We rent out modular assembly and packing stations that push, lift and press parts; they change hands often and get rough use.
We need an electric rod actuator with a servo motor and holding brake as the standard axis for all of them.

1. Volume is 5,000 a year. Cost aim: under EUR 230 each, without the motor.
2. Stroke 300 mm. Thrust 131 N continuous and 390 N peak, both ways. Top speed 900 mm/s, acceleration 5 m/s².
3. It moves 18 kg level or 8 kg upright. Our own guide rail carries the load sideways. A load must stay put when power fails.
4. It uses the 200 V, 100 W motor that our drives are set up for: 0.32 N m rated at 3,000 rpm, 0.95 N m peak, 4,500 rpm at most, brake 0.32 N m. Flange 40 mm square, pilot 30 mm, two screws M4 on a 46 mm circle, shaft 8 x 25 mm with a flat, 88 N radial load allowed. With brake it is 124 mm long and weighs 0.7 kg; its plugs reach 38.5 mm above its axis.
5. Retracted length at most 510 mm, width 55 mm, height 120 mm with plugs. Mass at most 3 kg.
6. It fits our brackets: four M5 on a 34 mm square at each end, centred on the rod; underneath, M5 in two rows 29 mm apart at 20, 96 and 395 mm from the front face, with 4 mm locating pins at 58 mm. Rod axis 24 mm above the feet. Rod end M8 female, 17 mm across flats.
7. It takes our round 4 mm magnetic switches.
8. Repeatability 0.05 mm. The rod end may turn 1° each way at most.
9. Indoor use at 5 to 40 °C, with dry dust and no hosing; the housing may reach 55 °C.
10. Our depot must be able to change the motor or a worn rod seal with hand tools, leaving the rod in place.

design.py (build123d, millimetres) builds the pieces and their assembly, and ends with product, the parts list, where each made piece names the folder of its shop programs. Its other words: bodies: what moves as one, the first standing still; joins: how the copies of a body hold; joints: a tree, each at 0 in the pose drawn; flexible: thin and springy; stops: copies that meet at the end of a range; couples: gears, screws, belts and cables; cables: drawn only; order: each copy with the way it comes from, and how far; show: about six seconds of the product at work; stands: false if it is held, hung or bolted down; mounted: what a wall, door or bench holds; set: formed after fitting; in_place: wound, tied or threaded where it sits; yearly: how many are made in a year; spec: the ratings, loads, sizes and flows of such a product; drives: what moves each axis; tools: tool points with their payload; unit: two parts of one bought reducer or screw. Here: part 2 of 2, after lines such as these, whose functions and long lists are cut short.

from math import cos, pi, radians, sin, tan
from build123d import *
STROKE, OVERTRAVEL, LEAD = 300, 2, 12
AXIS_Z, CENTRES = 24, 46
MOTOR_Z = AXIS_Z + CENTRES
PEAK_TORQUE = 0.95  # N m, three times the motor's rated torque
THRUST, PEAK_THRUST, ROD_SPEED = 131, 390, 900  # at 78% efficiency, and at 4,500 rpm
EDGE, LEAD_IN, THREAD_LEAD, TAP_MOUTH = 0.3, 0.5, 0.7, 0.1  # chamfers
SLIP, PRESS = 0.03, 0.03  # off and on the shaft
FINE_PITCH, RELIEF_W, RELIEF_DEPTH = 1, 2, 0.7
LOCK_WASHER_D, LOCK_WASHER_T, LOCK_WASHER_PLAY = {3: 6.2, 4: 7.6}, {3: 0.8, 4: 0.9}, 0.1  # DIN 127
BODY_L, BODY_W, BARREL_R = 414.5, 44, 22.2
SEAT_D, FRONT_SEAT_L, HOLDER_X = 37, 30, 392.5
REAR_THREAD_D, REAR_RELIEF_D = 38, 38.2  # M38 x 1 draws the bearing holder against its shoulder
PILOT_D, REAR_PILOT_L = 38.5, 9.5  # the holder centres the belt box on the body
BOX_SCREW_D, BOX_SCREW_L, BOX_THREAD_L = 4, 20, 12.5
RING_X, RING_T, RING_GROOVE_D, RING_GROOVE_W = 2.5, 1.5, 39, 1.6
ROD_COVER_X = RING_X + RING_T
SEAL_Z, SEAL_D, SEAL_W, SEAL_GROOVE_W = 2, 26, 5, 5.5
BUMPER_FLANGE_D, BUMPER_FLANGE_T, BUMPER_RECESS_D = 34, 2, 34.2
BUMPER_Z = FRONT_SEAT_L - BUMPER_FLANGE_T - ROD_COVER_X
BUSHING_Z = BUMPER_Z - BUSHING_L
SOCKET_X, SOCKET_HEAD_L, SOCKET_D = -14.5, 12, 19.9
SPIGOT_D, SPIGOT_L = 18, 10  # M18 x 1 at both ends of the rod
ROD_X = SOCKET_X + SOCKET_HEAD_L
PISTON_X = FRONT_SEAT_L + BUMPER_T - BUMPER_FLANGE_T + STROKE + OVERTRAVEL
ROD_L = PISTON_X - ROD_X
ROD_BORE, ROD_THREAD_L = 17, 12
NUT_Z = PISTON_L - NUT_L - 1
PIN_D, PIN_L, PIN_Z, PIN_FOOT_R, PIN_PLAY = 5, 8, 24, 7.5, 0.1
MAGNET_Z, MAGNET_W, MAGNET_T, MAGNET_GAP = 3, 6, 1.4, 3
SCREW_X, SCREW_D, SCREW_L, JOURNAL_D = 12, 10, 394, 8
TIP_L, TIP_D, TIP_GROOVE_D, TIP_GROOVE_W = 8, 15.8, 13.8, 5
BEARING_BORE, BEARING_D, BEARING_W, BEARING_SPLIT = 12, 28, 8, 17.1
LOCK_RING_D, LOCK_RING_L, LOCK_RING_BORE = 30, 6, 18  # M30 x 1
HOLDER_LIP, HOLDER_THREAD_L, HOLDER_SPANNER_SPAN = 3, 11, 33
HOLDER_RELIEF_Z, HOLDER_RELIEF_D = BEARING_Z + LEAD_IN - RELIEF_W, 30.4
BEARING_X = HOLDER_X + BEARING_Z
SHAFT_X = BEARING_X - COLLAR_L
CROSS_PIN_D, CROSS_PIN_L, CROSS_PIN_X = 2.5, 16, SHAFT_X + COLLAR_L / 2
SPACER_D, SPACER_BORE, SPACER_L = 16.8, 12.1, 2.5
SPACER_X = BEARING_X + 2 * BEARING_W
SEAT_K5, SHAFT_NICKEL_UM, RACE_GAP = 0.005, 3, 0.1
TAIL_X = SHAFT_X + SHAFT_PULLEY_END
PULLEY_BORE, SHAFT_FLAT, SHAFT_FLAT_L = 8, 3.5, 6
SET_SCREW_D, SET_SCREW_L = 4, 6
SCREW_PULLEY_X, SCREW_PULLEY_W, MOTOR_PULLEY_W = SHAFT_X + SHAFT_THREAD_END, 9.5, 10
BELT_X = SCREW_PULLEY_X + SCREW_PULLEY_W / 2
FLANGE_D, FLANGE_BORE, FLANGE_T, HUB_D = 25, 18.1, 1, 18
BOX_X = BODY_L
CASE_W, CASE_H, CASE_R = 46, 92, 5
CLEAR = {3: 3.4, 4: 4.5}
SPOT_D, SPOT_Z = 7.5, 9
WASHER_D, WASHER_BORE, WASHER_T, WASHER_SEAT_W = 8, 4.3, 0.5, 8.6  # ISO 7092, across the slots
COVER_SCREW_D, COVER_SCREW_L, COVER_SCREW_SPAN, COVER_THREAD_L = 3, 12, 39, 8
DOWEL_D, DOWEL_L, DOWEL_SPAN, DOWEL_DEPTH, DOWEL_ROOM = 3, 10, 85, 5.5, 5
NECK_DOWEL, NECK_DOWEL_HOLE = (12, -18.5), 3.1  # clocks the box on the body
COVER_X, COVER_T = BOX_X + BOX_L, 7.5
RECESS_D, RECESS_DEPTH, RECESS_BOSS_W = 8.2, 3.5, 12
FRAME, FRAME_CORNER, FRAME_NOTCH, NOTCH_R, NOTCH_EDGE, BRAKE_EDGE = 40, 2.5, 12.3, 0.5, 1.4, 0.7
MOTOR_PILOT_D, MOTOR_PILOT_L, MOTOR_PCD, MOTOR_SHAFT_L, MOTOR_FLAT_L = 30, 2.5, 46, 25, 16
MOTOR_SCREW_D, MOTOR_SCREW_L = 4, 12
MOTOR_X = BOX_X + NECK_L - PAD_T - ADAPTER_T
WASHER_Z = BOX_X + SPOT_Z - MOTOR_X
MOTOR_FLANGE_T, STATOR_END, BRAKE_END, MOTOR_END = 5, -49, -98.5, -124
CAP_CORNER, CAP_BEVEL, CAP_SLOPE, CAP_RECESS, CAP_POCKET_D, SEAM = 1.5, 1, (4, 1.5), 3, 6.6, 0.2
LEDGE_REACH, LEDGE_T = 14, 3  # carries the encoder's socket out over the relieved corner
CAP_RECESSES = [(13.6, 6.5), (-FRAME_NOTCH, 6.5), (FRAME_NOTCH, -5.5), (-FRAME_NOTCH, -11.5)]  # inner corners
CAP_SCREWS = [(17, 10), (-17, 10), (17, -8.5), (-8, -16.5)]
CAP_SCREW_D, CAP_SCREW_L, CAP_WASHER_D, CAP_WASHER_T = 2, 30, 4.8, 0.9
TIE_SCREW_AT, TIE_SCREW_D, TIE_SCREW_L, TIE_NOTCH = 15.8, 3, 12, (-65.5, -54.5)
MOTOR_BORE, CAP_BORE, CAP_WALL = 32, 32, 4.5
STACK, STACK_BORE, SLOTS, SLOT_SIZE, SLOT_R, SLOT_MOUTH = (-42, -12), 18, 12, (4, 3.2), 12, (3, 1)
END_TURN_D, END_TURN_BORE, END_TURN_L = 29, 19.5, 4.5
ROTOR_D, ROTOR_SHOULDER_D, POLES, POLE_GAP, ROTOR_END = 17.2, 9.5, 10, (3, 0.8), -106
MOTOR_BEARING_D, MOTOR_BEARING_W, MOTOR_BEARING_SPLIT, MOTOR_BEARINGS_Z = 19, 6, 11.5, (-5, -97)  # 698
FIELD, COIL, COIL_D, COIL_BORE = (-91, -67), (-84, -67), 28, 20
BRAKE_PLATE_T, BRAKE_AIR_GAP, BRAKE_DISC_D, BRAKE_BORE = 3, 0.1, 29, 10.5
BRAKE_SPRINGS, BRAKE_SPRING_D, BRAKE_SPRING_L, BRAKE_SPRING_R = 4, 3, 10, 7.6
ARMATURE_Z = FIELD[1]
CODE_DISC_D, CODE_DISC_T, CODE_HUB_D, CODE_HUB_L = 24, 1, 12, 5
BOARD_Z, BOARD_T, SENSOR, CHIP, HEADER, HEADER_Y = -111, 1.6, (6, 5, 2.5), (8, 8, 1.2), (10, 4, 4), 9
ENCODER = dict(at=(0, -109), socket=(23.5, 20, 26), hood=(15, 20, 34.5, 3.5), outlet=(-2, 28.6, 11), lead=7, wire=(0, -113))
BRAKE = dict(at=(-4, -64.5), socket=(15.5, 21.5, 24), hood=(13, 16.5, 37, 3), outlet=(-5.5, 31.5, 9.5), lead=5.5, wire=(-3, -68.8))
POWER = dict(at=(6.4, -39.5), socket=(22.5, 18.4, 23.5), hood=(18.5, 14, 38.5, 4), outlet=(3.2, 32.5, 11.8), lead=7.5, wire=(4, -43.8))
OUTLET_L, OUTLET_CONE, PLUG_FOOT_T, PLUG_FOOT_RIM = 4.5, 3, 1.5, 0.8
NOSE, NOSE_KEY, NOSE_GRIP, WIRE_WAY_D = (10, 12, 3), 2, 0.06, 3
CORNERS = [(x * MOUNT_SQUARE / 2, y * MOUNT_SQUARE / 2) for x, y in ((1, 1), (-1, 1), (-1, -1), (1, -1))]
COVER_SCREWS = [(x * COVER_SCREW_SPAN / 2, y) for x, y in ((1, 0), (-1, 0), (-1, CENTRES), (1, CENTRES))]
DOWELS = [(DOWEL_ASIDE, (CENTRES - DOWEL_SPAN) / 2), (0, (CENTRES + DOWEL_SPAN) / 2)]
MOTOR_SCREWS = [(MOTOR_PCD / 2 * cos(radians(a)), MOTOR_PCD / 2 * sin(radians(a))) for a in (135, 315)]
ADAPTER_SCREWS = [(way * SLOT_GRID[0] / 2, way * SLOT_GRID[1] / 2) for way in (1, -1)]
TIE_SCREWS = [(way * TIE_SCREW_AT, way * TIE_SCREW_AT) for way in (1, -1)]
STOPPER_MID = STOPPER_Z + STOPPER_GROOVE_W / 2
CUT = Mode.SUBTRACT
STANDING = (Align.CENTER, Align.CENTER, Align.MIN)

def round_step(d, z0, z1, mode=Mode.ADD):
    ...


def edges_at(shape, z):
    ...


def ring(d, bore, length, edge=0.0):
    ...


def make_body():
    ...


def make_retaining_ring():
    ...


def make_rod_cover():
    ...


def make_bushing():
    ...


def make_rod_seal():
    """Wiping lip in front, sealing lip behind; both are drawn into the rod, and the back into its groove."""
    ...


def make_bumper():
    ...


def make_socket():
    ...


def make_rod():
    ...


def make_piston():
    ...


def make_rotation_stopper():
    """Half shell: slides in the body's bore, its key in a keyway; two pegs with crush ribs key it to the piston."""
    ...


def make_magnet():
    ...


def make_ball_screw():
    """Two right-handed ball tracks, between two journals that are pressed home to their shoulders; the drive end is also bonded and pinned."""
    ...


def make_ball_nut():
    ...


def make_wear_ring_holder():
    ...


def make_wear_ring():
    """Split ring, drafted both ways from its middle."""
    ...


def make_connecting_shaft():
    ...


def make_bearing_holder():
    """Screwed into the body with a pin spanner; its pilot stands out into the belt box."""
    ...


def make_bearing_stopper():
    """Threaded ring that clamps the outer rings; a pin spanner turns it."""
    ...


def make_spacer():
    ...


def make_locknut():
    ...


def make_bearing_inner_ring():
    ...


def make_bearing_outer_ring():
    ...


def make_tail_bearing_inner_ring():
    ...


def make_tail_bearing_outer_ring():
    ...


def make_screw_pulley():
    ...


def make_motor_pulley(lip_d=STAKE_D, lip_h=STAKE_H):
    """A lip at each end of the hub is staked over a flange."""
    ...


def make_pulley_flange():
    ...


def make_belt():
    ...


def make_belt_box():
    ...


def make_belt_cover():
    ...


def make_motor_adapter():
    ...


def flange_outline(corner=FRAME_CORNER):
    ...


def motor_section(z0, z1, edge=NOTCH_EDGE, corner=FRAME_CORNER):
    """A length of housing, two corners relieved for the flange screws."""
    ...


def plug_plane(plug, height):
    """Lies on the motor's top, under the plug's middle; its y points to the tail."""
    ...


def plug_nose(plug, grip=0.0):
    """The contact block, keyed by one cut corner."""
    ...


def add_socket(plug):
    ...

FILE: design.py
def make_motor_frame():
    with BuildPart() as frame:
        extrude(flange_outline(), -MOTOR_FLANGE_T)
        chamfer(edges_at(frame, 0), SEAM)
        round_step(MOTOR_PILOT_D - SLIP, 0, MOTOR_PILOT_L)
        chamfer(edges_at(frame, MOTOR_PILOT_L), EDGE)
        add(motor_section(STATOR_END, -MOTOR_FLANGE_T))
        add_socket(POWER)
        round_step(MOTOR_BORE, STATOR_END, -MOTOR_FLANGE_T, CUT)
        round_step(MOTOR_BEARING_D, -MOTOR_FLANGE_T, MOTOR_BEARINGS_Z[0] + MOTOR_BEARING_W, CUT)
        round_step(PULLEY_BORE + 1, 0, MOTOR_PILOT_L, CUT)
        with Locations(*MOTOR_SCREWS):
            round_step(CLEAR[MOTOR_SCREW_D], -MOTOR_FLANGE_T, 0, CUT)
        with Locations(*TIE_SCREWS):
            round_step(TIE_SCREW_D, STATOR_END, TIE_NOTCH[1] + TIE_SCREW_L + 1, CUT)
    return frame.part


def make_brake_housing():
    with BuildPart() as housing:
        add(motor_section(BRAKE_END, STATOR_END, BRAKE_EDGE))
        add_socket(BRAKE)
        round_step(MOTOR_BORE, FIELD[0], STATOR_END, CUT)
        round_step(MOTOR_BEARING_D, MOTOR_BEARINGS_Z[1], FIELD[0], CUT)
        round_step(PULLEY_BORE + 1, BRAKE_END, FIELD[0], CUT)
        with BuildSketch(Plane.XY.offset(TIE_NOTCH[0])):
            reach = FRAME_NOTCH + FRAME / 2
            with Locations((reach, reach), (-reach, -reach)):
                RectangleRounded(FRAME, FRAME, NOTCH_R)
        extrude(amount=TIE_NOTCH[1] - TIE_NOTCH[0], mode=CUT)
        with Locations(*TIE_SCREWS):
            round_step(CLEAR[TIE_SCREW_D], TIE_NOTCH[1], STATOR_END, CUT)
        with Locations(*CAP_SCREWS):
            round_step(CAP_SCREW_D, BRAKE_END, MOTOR_END + CAP_RECESS + CAP_SCREW_L + 1, CUT)
    return housing.part


def make_encoder_cap():
    top = FRAME / 2
    with BuildPart() as cap:
        add(motor_section(MOTOR_END, BRAKE_END, corner=CAP_CORNER))
        with Locations((-LEDGE_REACH, top - LEDGE_T, MOTOR_END)):
            Box(LEDGE_REACH, LEDGE_T, BRAKE_END - SEAM - MOTOR_END, align=Align.MIN)
        with BuildSketch(Plane.ZY):
            Polygon((MOTOR_END, top - CAP_SLOPE[1]), (MOTOR_END + CAP_SLOPE[0], top), (MOTOR_END, top), align=None)
        extrude(amount=LEDGE_REACH, both=True, mode=CUT)
        with BuildSketch(Plane.XZ):
            with Locations((top, MOTOR_END), (-top, MOTOR_END)):
                RegularPolygon(CAP_BEVEL, 4)
        extrude(amount=top, both=True, mode=CUT)
        add_socket(ENCODER)
        round_step(CAP_BORE, MOTOR_END + CAP_WALL, BRAKE_END, CUT)
        with BuildSketch(Plane.XY.offset(MOTOR_END)):
            for x, y in CAP_RECESSES:
                with Locations((x + top * (1 if x > 0 else -1), y + top * (1 if y > 0 else -1))):
                    RectangleRounded(FRAME, FRAME, CAP_RECESS)
            with Locations(Vector(CAP_SCREWS[-1]) - (0, CAP_POCKET_D / 2)):
                SlotCenterToCenter(CAP_POCKET_D, CAP_POCKET_D, rotation=90)
        extrude(amount=CAP_RECESS, mode=CUT)
        with Locations(*CAP_SCREWS):
            round_step(CAP_SCREW_D + EDGE, MOTOR_END, BRAKE_END, CUT)
    return cap.part


def stator_slots():
    with BuildSketch(Plane.XY.offset(STACK[0])) as slots:
        with PolarLocations(SLOT_R, SLOTS):
            Rectangle(*SLOT_SIZE)
    return slots.sketch


def make_motor_stator():
    with BuildPart() as stator:
        round_step(MOTOR_BORE, *STACK)
        round_step(STACK_BORE, *STACK, CUT)
        extrude(stator_slots(), STACK[1] - STACK[0], mode=CUT)
        with BuildSketch(Plane.XY.offset(STACK[0])):
            with PolarLocations(STACK_BORE / 2, SLOTS):
                Rectangle(*SLOT_MOUTH)
        extrude(amount=STACK[1] - STACK[0], mode=CUT)
    return stator.part


def make_motor_winding():
    with BuildPart() as winding:
        extrude(stator_slots(), STACK[1] - STACK[0])
        with Locations((0, 0, STACK[0] - END_TURN_L), (0, 0, STACK[1])):
            add(ring(END_TURN_D, END_TURN_BORE, END_TURN_L))
    return winding.part


def make_motor_rotor():
    with BuildPart() as rotor:
        with BuildSketch(Plane.XY.offset(STACK[0])):
            Circle(ROTOR_D / 2)
            with PolarLocations(ROTOR_D / 2, POLES):
                Rectangle(*POLE_GAP, mode=CUT)
        extrude(amount=STACK[1] - STACK[0])
        round_step(PULLEY_BORE - SLIP, ROTOR_END, MOTOR_SHAFT_L)
        chamfer(edges_at(rotor, MOTOR_SHAFT_L), EDGE)
        round_step(ROTOR_SHOULDER_D, FIELD[0], MOTOR_BEARINGS_Z[0])
        with Locations((0, SHAFT_FLAT, MOTOR_SHAFT_L)):
            Box(PULLEY_BORE, 1, MOTOR_FLAT_L, align=(Align.CENTER, Align.MIN, Align.MAX), mode=CUT)
    return rotor.part


def make_motor_bearing_inner_ring():
    return ring(MOTOR_BEARING_SPLIT, PULLEY_BORE - SLIP, MOTOR_BEARING_W, EDGE)


def make_motor_bearing_outer_ring():
    return ring(MOTOR_BEARING_D, MOTOR_BEARING_SPLIT + RACE_GAP, MOTOR_BEARING_W, EDGE)


def make_brake_field():
    with BuildPart() as field:
        round_step(MOTOR_BORE, *FIELD)
        round_step(BRAKE_BORE, *FIELD, CUT)
        add(make_brake_coil(), mode=CUT)
        with PolarLocations(BRAKE_SPRING_R, BRAKE_SPRINGS):
            round_step(BRAKE_SPRING_D + EDGE, ARMATURE_Z - BRAKE_SPRING_L, FIELD[1], CUT)
        with BuildSketch(Plane.XZ.offset(-COIL_BORE / 2 - 1)):
            with Locations(BRAKE["wire"]):
                Circle(WIRE_WAY_D / 2)
        extrude(amount=-MOTOR_BORE, mode=CUT)
    return field.part


def make_brake_coil():
    with BuildPart() as coil:
        round_step(COIL_D, *COIL)
        round_step(COIL_BORE, *COIL, CUT)
    return coil.part


def make_brake_spring():
    return ring(BRAKE_SPRING_D, BRAKE_SPRING_D - 1, BRAKE_SPRING_L)


def make_brake_plate():
    return ring(MOTOR_BORE, BRAKE_BORE, BRAKE_PLATE_T)


def make_brake_disc():
    return ring(BRAKE_DISC_D, ROTOR_SHOULDER_D, BRAKE_PLATE_T)


def make_encoder_disc():
    with BuildPart() as disc:
        round_step(CODE_DISC_D, 0, CODE_DISC_T)
        round_step(CODE_HUB_D, 0, CODE_HUB_L)
        round_step(PULLEY_BORE - SLIP, 0, CODE_HUB_L, CUT)
    return disc.part


def make_encoder_board():
    """The optical sensor faces the code disc; the interpolator and line driver sit on the back."""
    with BuildPart() as board:
        round_step(CAP_BORE, 0, BOARD_T)
        with Locations((0, (SENSOR[1] - CODE_DISC_D) / 2, BOARD_T)):
            Box(*SENSOR, align=STANDING)
        with Locations(Plane.YX):
            Box(*CHIP, align=STANDING)
        with Locations((0, HEADER_Y, -HEADER[2])):
            Box(*HEADER, align=STANDING)
    return board.part


def plug_body(plug):
    """Angled plug; its lead leaves toward the belt case."""
    width, length, top, radius = plug["hood"]
    across, height, d = plug["outlet"]
    foot, back = plug["socket"][2], plug["at"][1] + length / 2
    with BuildPart() as hood:
        with BuildSketch(plug_plane(plug, foot)):
            Rectangle(width, length)
        extrude(amount=top - foot)
        fillet(hood.edges().group_by(Axis.Y)[-1].sort_by(Axis.Z)[:3], radius)
        with BuildPart(Plane((across, height, back)), mode=Mode.PRIVATE) as outlet:
            Cylinder(d / 2, OUTLET_L, align=STANDING)
            with Locations((0, 0, OUTLET_L)):
                Cone(d / 2 - LEAD_IN, plug["lead"] / 2 + LEAD_IN, OUTLET_CONE, align=STANDING)
        add(outlet.part)
        with BuildSketch(plug_plane(plug, foot)):
            RectangleRounded(width + 2 * PLUG_FOOT_RIM, plug["socket"][1], PLUG_FOOT_RIM)
        extrude(amount=PLUG_FOOT_T)
        add(plug_nose(plug, NOSE_GRIP))
    return hood.part


def make_encoder_plug():
    return plug_body(ENCODER)


def make_brake_plug():
    return plug_body(BRAKE)


def make_power_plug():
    return plug_body(POWER)


# Standard parts

def headed_screw(d, length, head_d, head_h, crown, key=0):
    """With a hexagon socket for that key, or else a cross recess."""
    with BuildPart() as screw:
        round_step(head_d, 0, head_h)
        fillet(edges_at(screw, head_h), crown)
        round_step(d, -length, 0)
        chamfer(edges_at(screw, -length), d / 8)
        with BuildSketch(Plane.XY.offset(head_h)):
            if key:
                RegularPolygon(key / 2, 6, major_radius=False)
            else:
                Rectangle(d, d / 4)
                Rectangle(d / 4, d)
        extrude(amount=-0.55 * head_h, mode=CUT)
    return screw.part


def make_box_screw():
    return headed_screw(BOX_SCREW_D, BOX_SCREW_L, head_d=7, head_h=4, crown=0.4, key=3)


def make_motor_screw():
    return headed_screw(MOTOR_SCREW_D, MOTOR_SCREW_L, head_d=7.6, head_h=2.2, crown=1.9, key=2.5)


def make_adapter_screw():
    return headed_screw(MOTOR_SCREW_D, MOTOR_SCREW_L, head_d=7, head_h=4, crown=0.4, key=3)


def make_adapter_washer():
    return ring(WASHER_D, WASHER_BORE, WASHER_T)


def lock_washer(d):
    return ring(LOCK_WASHER_D[d], d + LOCK_WASHER_PLAY, LOCK_WASHER_T[d])


def make_motor_washer():
    return lock_washer(MOTOR_SCREW_D)


def make_cover_washer():
    return lock_washer(COVER_SCREW_D)


def make_cover_screw():
    return headed_screw(COVER_SCREW_D, COVER_SCREW_L, head_d=5.6, head_h=2.4, crown=1.2)


def make_frame_screw():
    return headed_screw(TIE_SCREW_D, TIE_SCREW_L, head_d=5.6, head_h=2.4, crown=1.2)


def make_cap_screw():
    """With its captive washer."""
    with BuildPart() as screw:
        round_step(CAP_WASHER_D, 0, CAP_WASHER_T)
        with Locations((0, 0, CAP_WASHER_T)):
            add(headed_screw(CAP_SCREW_D, CAP_SCREW_L, head_d=4, head_h=1.6, crown=0.8))
    return screw.part


def make_set_screw():
    with BuildPart() as screw:
        round_step(SET_SCREW_D, -SET_SCREW_L, 0)
        chamfer(edges_at(screw, -SET_SCREW_L), EDGE)
        with BuildSketch():
            RegularPolygon(SET_SCREW_D / 4, 6, major_radius=False)
        extrude(amount=-SET_SCREW_D / 2, mode=CUT)
    return screw.part


def pin(d, length):
    with BuildPart() as dowel:
        round_step(d, 0, length)
        chamfer(dowel.edges().filter_by(GeomType.CIRCLE), d / 10)
    return dowel.part


def make_parallel_pin():
    return pin(PIN_D, PIN_L)


def make_cross_pin():
    return pin(CROSS_PIN_D, CROSS_PIN_L)


def make_dowel():
    return pin(DOWEL_D, DOWEL_L)


# Placing

def on_screw(x, across=0.0, up=0.0):
    return Location((x, across, AXIS_Z + up)) * Plane.YZ.location


def on_motor(z, across=0.0, up=0.0):
    return on_screw(MOTOR_X + z, across, CENTRES + up)


REVERSED = Rot(0, 180, 0)

if __name__ == "__main__":
    bumper, stopper, flange, set_screw, brake_plate = make_bumper(), make_rotation_stopper(), make_pulley_flange(), make_set_screw(), make_brake_plate()
    pulley_z, recess_x = BELT_X - MOTOR_X, COVER_X + COVER_T - RECESS_DEPTH
    assembly = Compound(children=[
        on_screw(0) * make_body(),  # Body-1
        on_screw(RING_X) * make_retaining_ring(),  # Retaining ring-1
        on_screw(ROD_COVER_X) * make_rod_cover(),  # Rod cover-1
        on_screw(ROD_COVER_X + SEAL_Z) * make_rod_seal(),  # Rod seal-1
        on_screw(ROD_COVER_X + BUSHING_Z) * make_bushing(),  # Bushing-1
        on_screw(ROD_COVER_X + BUMPER_Z) * bumper,  # Bumper-1
        on_screw(HOLDER_X + BUMPER_FLANGE_T) * REVERSED * bumper,  # Bumper-2
        on_screw(SOCKET_X) * make_socket(),  # Socket-1
        on_screw(ROD_X) * make_rod(),  # Rod-1
        on_screw(PISTON_X) * make_piston(),  # Piston-1
        on_screw(PISTON_X + MAGNET_Z) * make_magnet(),  # Magnet-1
        *[on_screw(PISTON_X + STOPPER_MID) * Rot(0, 0, a) * stopper for a in (0, 180)],  # Rotation stopper
        on_screw(PISTON_X + NUT_Z) * make_ball_nut(),  # Ball nut-1
        Location((PISTON_X + PIN_Z, 0, AXIS_Z + PIN_FOOT_R)) * make_parallel_pin(),  # Parallel pin-1
        on_screw(SCREW_X) * make_ball_screw(),  # Ball screw-1
        on_screw(SCREW_X) * make_wear_ring_holder(),  # Wear ring holder-1
        on_screw(SCREW_X + TIP_L / 2) * make_wear_ring(),  # Wear ring-1
        on_screw(SHAFT_X) * make_connecting_shaft(),  # Connecting shaft-1
        Location((CROSS_PIN_X, 0, AXIS_Z - CROSS_PIN_L / 2)) * make_cross_pin(),  # Cross pin-1
        on_screw(HOLDER_X) * make_bearing_holder(),  # Bearing holder-1
        on_screw(BEARING_X - LOCK_RING_L) * make_bearing_stopper(),  # Bearing stopper-1
        *[on_screw(BEARING_X + k * BEARING_W) * make_bearing_outer_ring() for k in range(2)],  # Bearing outer ring
        *[on_screw(BEARING_X + k * BEARING_W) * make_bearing_inner_ring() for k in range(2)],  # Bearing inner ring
        on_screw(SPACER_X) * make_spacer(),  # Spacer-1
        on_screw(SPACER_X + SPACER_L) * make_locknut(),  # Locknut-1
        on_screw(BELT_X) * make_screw_pulley(),  # Screw pulley-1
        on_motor(pulley_z) * make_motor_pulley(),  # Motor pulley-1
        *[on_motor(pulley_z + z) * flange for z in (-MOTOR_PULLEY_W / 2 - FLANGE_T, MOTOR_PULLEY_W / 2)],  # Pulley flange
        *[Location((BELT_X, 0, z + SHAFT_FLAT + SET_SCREW_L)) * set_screw for z in (AXIS_Z, MOTOR_Z)],  # Set screw
        on_screw(BELT_X) * make_belt(),  # Belt-1
        on_screw(BOX_X) * make_belt_box(),  # Belt box-1
        *[on_screw(BOX_X + SPOT_Z, *p) * make_box_screw() for p in CORNERS],  # Box screw
        *[on_screw(x - DOWEL_DEPTH, *p) * make_dowel() for x, p in zip((COVER_X, COVER_X, BODY_L), (*DOWELS, NECK_DOWEL))],  # Dowel
        on_screw(TAIL_X) * make_tail_bearing_outer_ring(),  # Tail bearing outer ring-1
        on_screw(TAIL_X) * make_tail_bearing_inner_ring(),  # Tail bearing inner ring-1
        on_screw(COVER_X) * make_belt_cover(),  # Belt cover-1
        *[on_screw(recess_x, *p) * make_cover_washer() for p in COVER_SCREWS],  # Cover washer
        *[on_screw(recess_x + LOCK_WASHER_T[COVER_SCREW_D], *p) * make_cover_screw() for p in COVER_SCREWS],  # Cover screw
        on_motor(0) * make_motor_adapter(),  # Motor adapter-1
        *[on_motor(WASHER_Z, *p) * make_adapter_washer() for p in ADAPTER_SCREWS],  # Adapter washer
        *[on_motor(WASHER_Z + WASHER_T, *p) * make_adapter_screw() for p in ADAPTER_SCREWS],  # Adapter screw
        *[on_motor(-MOTOR_FLANGE_T, *p) * REVERSED * make_motor_washer() for p in MOTOR_SCREWS],  # Motor washer
        *[on_motor(-MOTOR_FLANGE_T - LOCK_WASHER_T[MOTOR_SCREW_D], *p) * REVERSED * make_motor_screw() for p in MOTOR_SCREWS],  # Motor screw
        on_motor(0) * make_motor_frame(),  # Motor frame-1
        on_motor(0) * make_motor_stator(),  # Motor stator-1
        on_motor(0) * make_motor_winding(),  # Motor winding-1
        on_motor(0) * make_motor_rotor(),  # Motor rotor-1
        *[on_motor(z) * make_motor_bearing_outer_ring() for z in MOTOR_BEARINGS_Z],  # Motor bearing outer ring
        *[on_motor(z) * make_motor_bearing_inner_ring() for z in MOTOR_BEARINGS_Z],  # Motor bearing inner ring
        on_motor(0) * make_brake_housing(),  # Brake housing-1
        on_motor(0) * make_brake_field(),  # Brake field-1
        on_motor(0) * make_brake_coil(),  # Brake coil-1
        *[on_motor(ARMATURE_Z - BRAKE_SPRING_L) * p * make_brake_spring() for p in PolarLocations(BRAKE_SPRING_R, BRAKE_SPRINGS)],  # Brake spring
        on_motor(ARMATURE_Z) * brake_plate,  # Brake armature-1
        on_motor(ARMATURE_Z + BRAKE_PLATE_T + BRAKE_AIR_GAP) * make_brake_disc(),  # Brake disc-1
        on_motor(ARMATURE_Z + 2 * (BRAKE_PLATE_T + BRAKE_AIR_GAP)) * brake_plate,  # Brake plate-1
        *[on_motor(TIE_NOTCH[1], *p) * REVERSED * make_frame_screw() for p in TIE_SCREWS],  # Frame screw
        on_motor(ROTOR_END) * make_encoder_disc(),  # Encoder disc-1
        on_motor(BOARD_Z) * make_encoder_board(),  # Encoder board-1
        on_motor(0) * make_encoder_cap(),  # Encoder cap-1
        *[on_motor(MOTOR_END + CAP_RECESS, *p) * REVERSED * make_cap_screw() for p in CAP_SCREWS],  # Cap screw
        on_motor(0) * make_encoder_plug(),  # Encoder plug-1
        on_motor(0) * make_brake_plug(),  # Brake plug-1
        on_motor(0) * make_power_plug(),  # Power plug-1
    ])


def copies(name, count):
    return [f"{name}-{k + 1}" for k in range(count)]


def lead(plug, run, swing):
    """The start of a plug's lead; it swings aside to clear the next plug."""
    across, height, _ = plug["outlet"]
    x = MOTOR_X + plug["at"][1] + plug["hood"][1] / 2 + OUTLET_L + OUTLET_CONE
    return {"d": plug["lead"], "finish": "black rubber", "through": [
        ["frame", [x, across, MOTOR_Z + height], REAR],
        ["frame", [x + run, across - swing, MOTOR_Z + height], [run ** 2 - swing ** 2, -2 * run * swing, 0]]]}


def pigtail(plug, end_height):
    """The wires from a socket down to what it feeds."""
    across, z = plug["wire"]
    return {"d": 2, "finish": "red plastic", "through": [
        ["frame", [MOTOR_X + z, across, MOTOR_Z + height], DOWN] for height in (plug["socket"][2] - NOSE[2], end_height)]}


def motor_part(material, finish, grams):
    return {"bought": "AC servo motor 200 V 100 W, 40 mm flange, with 24 V 6.3 W brake and 17-bit encoder", "material": material, "finish": finish, "grams": grams}


FRONT, REAR, UP, DOWN = [-1, 0, 0], [1, 0, 0], [0, 0, 1], [0, 0, -1]
BALL_SCREW = "rolled ball screw 10 x 12 with cylindrical nut; ends annealed and machined, pin hole in the nut"
THRUST_BEARING = "angular contact ball bearing 7001 12 x 28 x 8, sealed, matched pair DB, 50 N preload"
TAIL_BEARING = "ball bearing MR126ZZ 6 x 12 x 4, clearance MC5"
CASE_PAINT, MOTOR_PAINT, ANODISED = "#837d89 paint", "#48424d paint", "anodised aluminium"
MOTOR_FIXED = ["Motor frame-1", "Motor stator-1", "Motor winding-1", *copies("Motor bearing outer ring", 2), "Brake housing-1", "Brake field-1",
               "Brake coil-1", *copies("Brake spring", BRAKE_SPRINGS), "Brake armature-1", "Brake plate-1", *copies("Frame screw", 2),
               "Encoder board-1", "Encoder cap-1", *copies("Cap screw", 4)]
MOTOR_TURNING = ["Motor rotor-1", *copies("Motor bearing inner ring", 2), "Brake disc-1", "Encoder disc-1"]


def fine_thread(male, d, z0, z1):
    return {"male": male, "d": d, "pitch": FINE_PITCH, "from": [0, 0, z0], "to": [0, 0, z1]}


product = {
    "name": "Electric rod actuator, size 25, 300 mm stroke, parallel 100 W servo motor with brake",
    "yearly": 5000,
    "pieces": {
        "Body": {"folder": "body", "material": "aluminium 6063-T6", "finish": ANODISED,
                 "threads": [fine_thread(False, REAR_THREAD_D, BODY_L - REAR_PILOT_L, HOLDER_X + RELIEF_W)]},
        "Rod cover": {"folder": "rod_cover", "material": "aluminium 6061-T6", "finish": ANODISED},
        "Bushing": {"folder": "bushing", "material": "phosphor bronze", "finish": "bronze"},
        "Bumper": {"folder": "bumper", "material": "TPU", "finish": "#c9a55a plastic"},
        "Socket": {"folder": "socket", "material": "free-cutting steel 11SMnPb30", "finish": "nickel",
                   "threads": [fine_thread(True, SPIGOT_D, SOCKET_HEAD_L + RELIEF_W, SOCKET_HEAD_L + SPIGOT_L)]},
        "Rod": {"folder": "rod", "material": "stainless steel 304", "finish": "chrome",  # hard-drawn tube, hard chromed
                "threads": [fine_thread(False, SPIGOT_D, 0, ROD_THREAD_L), fine_thread(False, SPIGOT_D, ROD_L, ROD_L - ROD_THREAD_L)]},
        "Piston": {"folder": "piston", "material": "aluminium 6061-T6", "finish": "aluminium",
                   "threads": [fine_thread(True, SPIGOT_D, -RELIEF_W, -SPIGOT_L)]},
        "Rotation stopper": {"folder": "rotation_stopper", "material": "acetal (POM)", "finish": "white plastic"},
        "Wear ring holder": {"folder": "wear_ring_holder", "material": "stainless steel 303", "finish": "stainless steel"},
        "Wear ring": {"folder": "wear_ring", "material": "acetal (POM)", "finish": "white plastic", "flexible": True},
        "Connecting shaft": {"folder": "connecting_shaft", "material": "free-cutting steel 11SMnPb30", "finish": "nickel"},
        "Bearing holder": {"folder": "bearing_holder", "material": "aluminium 6061-T6", "finish": "aluminium",
                           "threads": [fine_thread(False, LOCK_RING_D, BUMPER_FLANGE_T, HOLDER_RELIEF_Z), fine_thread(True, REAR_THREAD_D, HOLDER_THREAD_L, 0)]},
        "Bearing stopper": {"folder": "bearing_stopper", "material": "aluminium 6061-T6", "finish": "aluminium",
                            "threads": [fine_thread(True, LOCK_RING_D, 0, LOCK_RING_L)]},
        "Spacer": {"folder": "spacer", "material": "stainless steel 303", "finish": "stainless steel"},
        "Screw pulley": {"folder": "screw_pulley", "material": "aluminium 6061-T6", "finish": ANODISED},
        "Motor pulley": {"folder": "motor_pulley", "material": "aluminium 6061-T6", "finish": ANODISED, "set": True},
        "Pulley flange": {"folder": "pulley_flange", "material": "aluminium 5052-H32", "finish": "aluminium"},
        "Belt box": {"folder": "belt_box", "material": "aluminium A380", "finish": CASE_PAINT},
        "Belt cover": {"folder": "belt_cover", "material": "aluminium A380", "finish": CASE_PAINT},
        "Motor adapter": {"folder": "motor_adapter", "material": "aluminium 6061-T6", "finish": MOTOR_PAINT},
        "Ball screw": {"bought": BALL_SCREW, "material": "steel", "finish": "steel", "grams": 220},
        "Ball nut": {"bought": BALL_SCREW, "material": "steel", "finish": "steel", "grams": 80},
        # The pair stands back to back; the locknut closes the gap that is ground between its inner rings, and so preloads it
        "Bearing outer ring": {"bought": THRUST_BEARING, "material": "steel", "finish": "steel", "grams": 15},
        "Bearing inner ring": {"bought": THRUST_BEARING, "material": "steel", "finish": "steel", "grams": 7},
        "Tail bearing outer ring": {"bought": TAIL_BEARING, "material": "steel", "finish": "steel", "grams": 1.2},
        "Tail bearing inner ring": {"bought": TAIL_BEARING, "material": "steel", "finish": "steel", "grams": 0.5},
        "Belt": {"bought": "toothed belt 164-2GT-9, glass cord", "material": "rubber CR", "finish": "black rubber", "grams": 2},
        "Rod seal": {"bought": "rod wiper seal 20 x 26 x 5, NBR", "material": "rubber NBR", "finish": "black rubber", "grams": 1},
        "Retaining ring": {"bought": "retaining ring (circlip) DIN 472 37 x 1.5", "material": "spring steel", "finish": "#909093 paint", "grams": 4, "flexible": True},
        "Magnet": {"bought": "split rubber magnet ring 28 x 30.8 x 6", "material": "rubber NBR", "finish": "#3a2f2a plastic", "grams": 3, "flexible": True},
        "Locknut": {"bought": "ISO4035 M10x1", "finish": "blackened steel"},
        "Parallel pin": {"bought": "ISO2338 5x8"},
        "Cross pin": {"bought": "ISO2338 2.5x16"},
        "Dowel": {"bought": "ISO2338 3x10"},
        "Set screw": {"bought": "ISO4026 M4x6"},
        "Box screw": {"bought": "ISO4762 M4x20"},
        "Cover screw": {"bought": "ISO7045 M3x12", "finish": "zinc steel"},
        "Cover washer": {"bought": "lock washer DIN 127 M3", "material": "steel", "finish": "zinc steel", "grams": 0.1},
        "Adapter screw": {"bought": "ISO4762 M4x12", "finish": "zinc steel"},
        "Adapter washer": {"bought": "small plain washer ISO 7092 M4", "material": "steel", "finish": "zinc steel", "grams": 0.15},
        "Motor screw": {"bought": "ISO7380 M4x12", "finish": "zinc steel"},
        "Motor washer": {"bought": "lock washer DIN 127 M4", "material": "steel", "finish": "zinc steel", "grams": 0.2},
        "Motor frame": motor_part("aluminium", MOTOR_PAINT, 105),
        "Motor stator": motor_part("steel", "steel", 92),
        "Motor winding": motor_part("copper", "copper", 58),
        "Motor rotor": motor_part("steel", "steel", 104),
        "Motor bearing outer ring": motor_part("steel", "steel", 5),
        "Motor bearing inner ring": motor_part("steel", "steel", 2),
        "Brake housing": motor_part("aluminium", MOTOR_PAINT, 102),
        "Brake field": motor_part("steel", "zinc steel", 84),
        "Brake coil": motor_part("copper", "copper", 34),
        "Brake spring": motor_part("steel", "steel", 0.2),
        "Brake armature": motor_part("steel", "steel", 17),
        "Brake disc": motor_part("phenolic laminate", "#6b4a2b plastic", 5),
        "Brake plate": motor_part("steel", "steel", 17),
        "Frame screw": motor_part("steel", "zinc steel", 1),
        "Encoder disc": motor_part("aluminium", "aluminium", 2),
        "Encoder board": motor_part("FR4", "#1d6b3a plastic", 4),
        "Encoder cap": motor_part("PBT-GF30", "#38363b plastic", 32),
        "Cap screw": motor_part("steel", "zinc steel", 1),
        "Encoder plug": {"bought": "angled encoder plug, 9 pins, 5 V", "material": "PBT-GF30", "finish": "#38363b plastic", "grams": 6},
        "Brake plug": {"bought": "angled brake plug, 2 pins, 24 V 1 A", "material": "PBT-GF30", "finish": "#38363b plastic", "grams": 5},
        "Power plug": {"bought": "angled motor plug, 3 pins and earth, 250 V 5 A", "material": "PBT-GF30", "finish": "#38363b plastic", "grams": 8},
    },
    "bodies": {
        "frame": ["Body-1"],
        "rod": ["Socket-1", "Rod-1", "Piston-1", "Magnet-1", *copies("Rotation stopper", 2), "Ball nut-1", "Parallel pin-1"],
        # The wear ring floats in its holder's groove
        "screw": ["Ball screw-1", "Wear ring holder-1", "Wear ring-1", "Connecting shaft-1", "Cross pin-1", *copies("Bearing inner ring", 2),
                  "Spacer-1", "Locknut-1", "Screw pulley-1", "Set screw-1", "Tail bearing inner ring-1"],
        "rotor": [*MOTOR_TURNING, "Motor pulley-1", *copies("Pulley flange", 2), "Set screw-2"],
    },
    "joins": [
        ["Bushing-1", "Rod cover-1", "press"],
        ["Parallel pin-1", "Piston-1", "press"],
        *[[stopper, "Piston-1", "press"] for stopper in copies("Rotation stopper", 2)],
        ["Wear ring holder-1", "Ball screw-1", "press"],
        ["Connecting shaft-1", "Ball screw-1", "press"],
        *[["Cross pin-1", part, "press"] for part in ("Connecting shaft-1", "Ball screw-1")],
        *[[inner, "Connecting shaft-1", "press"] for inner in ["Tail bearing inner ring-1", *copies("Bearing inner ring", 2)]],
        *[["Motor pulley-1", flange, "stake"] for flange in copies("Pulley flange", 2)],
        *[[dowel, "Belt box-1", "press"] for dowel in copies("Dowel", 2)],
        ["Dowel-3", "Body-1", "press"],
        # Retaining compound in the two pinned seats and in both M18 threads
        ["Ball nut-1", "Piston-1", "glue"],
        ["Connecting shaft-1", "Ball screw-1", "glue"],
        ["Rod-1", "Piston-1", "glue"],
        ["Socket-1", "Rod-1", "glue"],
        # Thread locker that hand tools undo, on what turns or shakes
        ["Locknut-1", "Connecting shaft-1", "glue"],
        ["Bearing stopper-1", "Bearing holder-1", "glue"],
        ["Bearing holder-1", "Body-1", "glue"],
        ["Set screw-1", "Screw pulley-1", "glue"],
        ["Set screw-2", "Motor pulley-1", "glue"],
        *[[screw, "Body-1", "glue"] for screw in copies("Box screw", 4)],
        *[[screw, "Motor adapter-1", "glue"] for screw in copies("Motor screw", 2) + copies("Adapter screw", 2)],
        *[[screw, "Belt box-1", "glue"] for screw in copies("Cover screw", 4)],
        # Each plug is pushed home by hand and held by two small screws of its own
        ["Encoder plug-1", "Encoder cap-1", "press"],
        ["Brake plug-1", "Brake housing-1", "press"],
        ["Power plug-1", "Motor frame-1", "press"],
    ],
    "joints": [
        {"name": "stroke", "type": "slide", "on": "frame", "moves": "rod", "at": [FRONT_SEAT_L, 0, AXIS_Z], "axis": FRONT, "range": [-OVERTRAVEL, STROKE + OVERTRAVEL]},
        {"name": "screw", "type": "hinge", "on": "frame", "moves": "screw", "at": [BEARING_X + BEARING_W, 0, AXIS_Z], "axis": REAR},
        {"name": "motor", "type": "hinge", "on": "frame", "moves": "rotor", "at": [MOTOR_X, 0, MOTOR_Z], "axis": REAR},
    ],

    "stops": [
        {"joint": "stroke", "at": -OVERTRAVEL, "between": ["Piston-1", "Bumper-2"]},
        {"joint": "stroke", "at": STROKE + OVERTRAVEL, "between": ["Piston-1", "Bumper-1"]},
    ],
    "couples": [  # listed from the rod back; the power runs from motor to screw to rod
        {"follows": "screw", "drive": "stroke", "ratio": 360 / LEAD, "between": ["Ball screw-1", "Ball nut-1"], "unit": True},
        {"follows": "motor", "drive": "screw", "between": ["Motor pulley-1", "Screw pulley-1"], "belt": "Belt-1"},
    ],
    "drives": [{"joint": "stroke", "by": ["Motor stator-1", "Motor rotor-1"], "rated": THRUST, "peak": PEAK_THRUST, "speed": ROD_SPEED, "brake": True}],
    # The rod only pushes and pulls its payload: 18 kg on a level outside guide, 8 kg on an upright one
    "tools": [{"on": "Socket-1", "at": [SOCKET_X, 0, AXIS_Z], "payload_kg": 18}],
    # All rails come from the servo drive's cabinet, behind a 5 A breaker; the drive trips on overcurrent and overload:
    #   200 V three-phase, 1.1 A rated and 3.2 A peak, with earth: power lead (4 x 0.75 mm2), power plug, winding and motor frame
    #   24 V, 0.26 A, from the brake's own supply through a 1 A fuse, relay and suppressor: brake lead (2 x 0.5 mm2), brake plug, brake coil
    #   5 V, 0.1 A, and the serial pair to the encoder input: shielded encoder lead, encoder plug, encoder board
    # The cabinet's stop button drops the drive's contactor and the 24 V, so that the springs close the brake.
    "cables": [
        lead(ENCODER, 10.5, 11), lead(BRAKE, 7, 6), lead(POWER, 11.5, 0),
        pigtail(ENCODER, HEADER_Y + HEADER[1] / 2), pigtail(BRAKE, COIL_D / 2 - LEAD_IN), pigtail(POWER, END_TURN_D / 2 - LEAD_IN),
    ],
    "order": [
        {"put": ["Body-1"]},
        {"group": "bearing block", "steps": [
            {"put": ["Bearing holder-1"]},
            {"put": ["Bearing outer ring-2", "Bearing inner ring-2"], "from": FRONT, "travel": 30},
            {"put": ["Bearing outer ring-1", "Bearing inner ring-1"], "from": FRONT, "travel": 30},
            {"put": ["Bearing stopper-1"], "from": FRONT, "travel": 15},
            {"put": ["Bumper-2"], "from": FRONT, "travel": 10}]},
        {"group": "spindle", "steps": [
            {"put": ["Ball screw-1", "Ball nut-1"]},
            {"put": ["Connecting shaft-1"], "from": REAR, "travel": 20},  # pressed on until the screw's shoulder squares it
            {"put": ["Cross pin-1"], "from": UP, "travel": 25},  # the soft journal is first drilled and reamed in place, through the collar's hole
            {"put": ["Piston-1"], "from": FRONT, "travel": SCREW_L},  # pushed home on the nut, and turned until a pointed setting pin drops into both holes
            {"put": ["Parallel pin-1"], "from": UP, "travel": 15},
            {"put": ["Magnet-1"], "from": DOWN, "travel": 40},  # opened at its split
            {"put": ["Rotation stopper-1"], "from": UP, "travel": 20},
            {"put": ["Rotation stopper-2"], "from": DOWN, "travel": 20},
            {"put": ["Wear ring holder-1"], "from": FRONT, "travel": 15},
            {"put": ["Wear ring-1"], "from": FRONT, "travel": 15},  # spread over the holder's land
            {"put": ["@bearing block"], "from": REAR, "travel": 55},
            {"put": ["Spacer-1"], "from": REAR, "travel": 30},
            {"put": ["Locknut-1"], "from": REAR, "travel": 30},
            {"put": ["Screw pulley-1"], "from": REAR, "travel": 20},
            {"put": ["Set screw-1"], "from": UP, "travel": 20},
            {"put": ["Tail bearing outer ring-1", "Tail bearing inner ring-1"], "from": REAR, "travel": 10},
            {"put": ["Rod-1"], "from": FRONT, "travel": ROD_L},  # lithium grease on the screw and in the rod
            {"put": ["Socket-1"], "from": FRONT, "travel": 20}]},  # its flats tighten both threads against the held piston; its chamfer leads the seal on
        # Lithium grease in the bore and keyways. The keys go in upright; the holder, turning on its bearings, is screwed home with 10 N m
        {"put": ["@spindle"], "from": REAR, "travel": BOX_X - SOCKET_X + 10},
        {"group": "rod guide", "steps": [
            {"put": ["Rod cover-1"]},
            {"put": ["Rod seal-1"], "from": REAR, "travel": 30},  # folded to pass the bore
            {"put": ["Bushing-1"], "from": REAR, "travel": 25},
            {"put": ["Bumper-1"], "from": REAR, "travel": 10}]},
        {"put": ["@rod guide"], "from": FRONT, "travel": 55},
        {"put": ["Retaining ring-1"], "from": FRONT, "travel": 15},
        {"put": ["Dowel-3"], "from": REAR, "travel": 15},
        {"put": ["Belt box-1"], "from": REAR, "travel": 30},
        {"put": copies("Box screw", 4), "from": REAR, "travel": 40},  # crosswise; 1.5 N m for every M4
        {"put": copies("Dowel", 2), "from": REAR, "travel": 15},
        {"group": "flanged pulley", "steps": [
            {"put": ["Motor pulley-1"]},
            {"put": ["Pulley flange-1"], "from": FRONT, "travel": 10},
            {"put": ["Pulley flange-2"], "from": REAR, "travel": 10}]},
        {"group": "motor", "steps": [
            {"put": MOTOR_FIXED + MOTOR_TURNING},
            {"put": ["Motor adapter-1"], "from": REAR, "travel": 30},
            {"put": ["Motor washer-1"], "from": UP, "travel": 15},  # all washers come captive on their screws
            {"put": ["Motor screw-1"], "path": [[-20, 0, 0], [0, 0, 30]]},
            {"put": ["Motor washer-2"], "from": DOWN, "travel": 15},
            {"put": ["Motor screw-2"], "path": [[-20, 0, 0], [0, 0, -30]]},
            {"put": ["@flanged pulley"], "from": REAR, "travel": 20},  # set off the adapter by a gauge, in line with the screw pulley
            {"put": ["Set screw-2"], "from": UP, "travel": 20}]},
        {"put": ["@motor"], "path": [[-20, 0, 0], [0, 0, 50]]},
        {"put": copies("Adapter washer", 2), "from": REAR, "travel": 20},
        {"put": copies("Adapter screw", 2), "from": REAR, "travel": 30},
        # The endless belt is slid on from behind with the motor dropped; the motor is then pulled up and its adapter tightened
        # The pull is 60 N over the motor's weight, set cold: the belt tightens as the case warms, and the motor's shaft bears 88 N
        {"put": ["Belt-1"], "in_place": "wound"},
        {"put": ["Belt cover-1"], "from": REAR, "travel": 15},  # it centres on the tail bearing while the screw is turned
        {"put": copies("Cover washer", 4), "from": REAR, "travel": 10},
        {"put": copies("Cover screw", 4), "from": REAR, "travel": 20},  # crosswise, 0.6 N m
        {"put": ["Encoder plug-1", "Brake plug-1", "Power plug-1"], "from": UP, "travel": 15},
    ],
    "show": [
        {"move": {"stroke": 270}, "seconds": 1.5},
        {"move": {"stroke": STROKE}, "seconds": 1, "steady": True},
        {"move": {"stroke": 100}, "seconds": 1.2},
        {"move": {"stroke": 200}, "seconds": 0.8},
        {"move": {"stroke": 0}, "seconds": 1.5},
    ],
    "stands": False, "mounted": ["Body-1"],  # at work it is bolted down by its feet
    "spec": {
        "size": [COVER_X + COVER_T - SOCKET_X, CASE_W, None], "grams": 2540, "volts": 200, "watts": 100,
        "mates": [["Socket-1", "M8"], ["Body-1", "M5"], ["Body-1", "holes 34"], ["Belt cover-1", "holes 34"]],
        "loads": [*[{"on": "Socket-1", "newtons": PEAK_THRUST, "way": way, "at": [SOCKET_X, 0, AXIS_Z]} for way in (REAR, FRONT)],
                  {"joint": "screw", "newton_metres": PEAK_TORQUE}],
    },
}
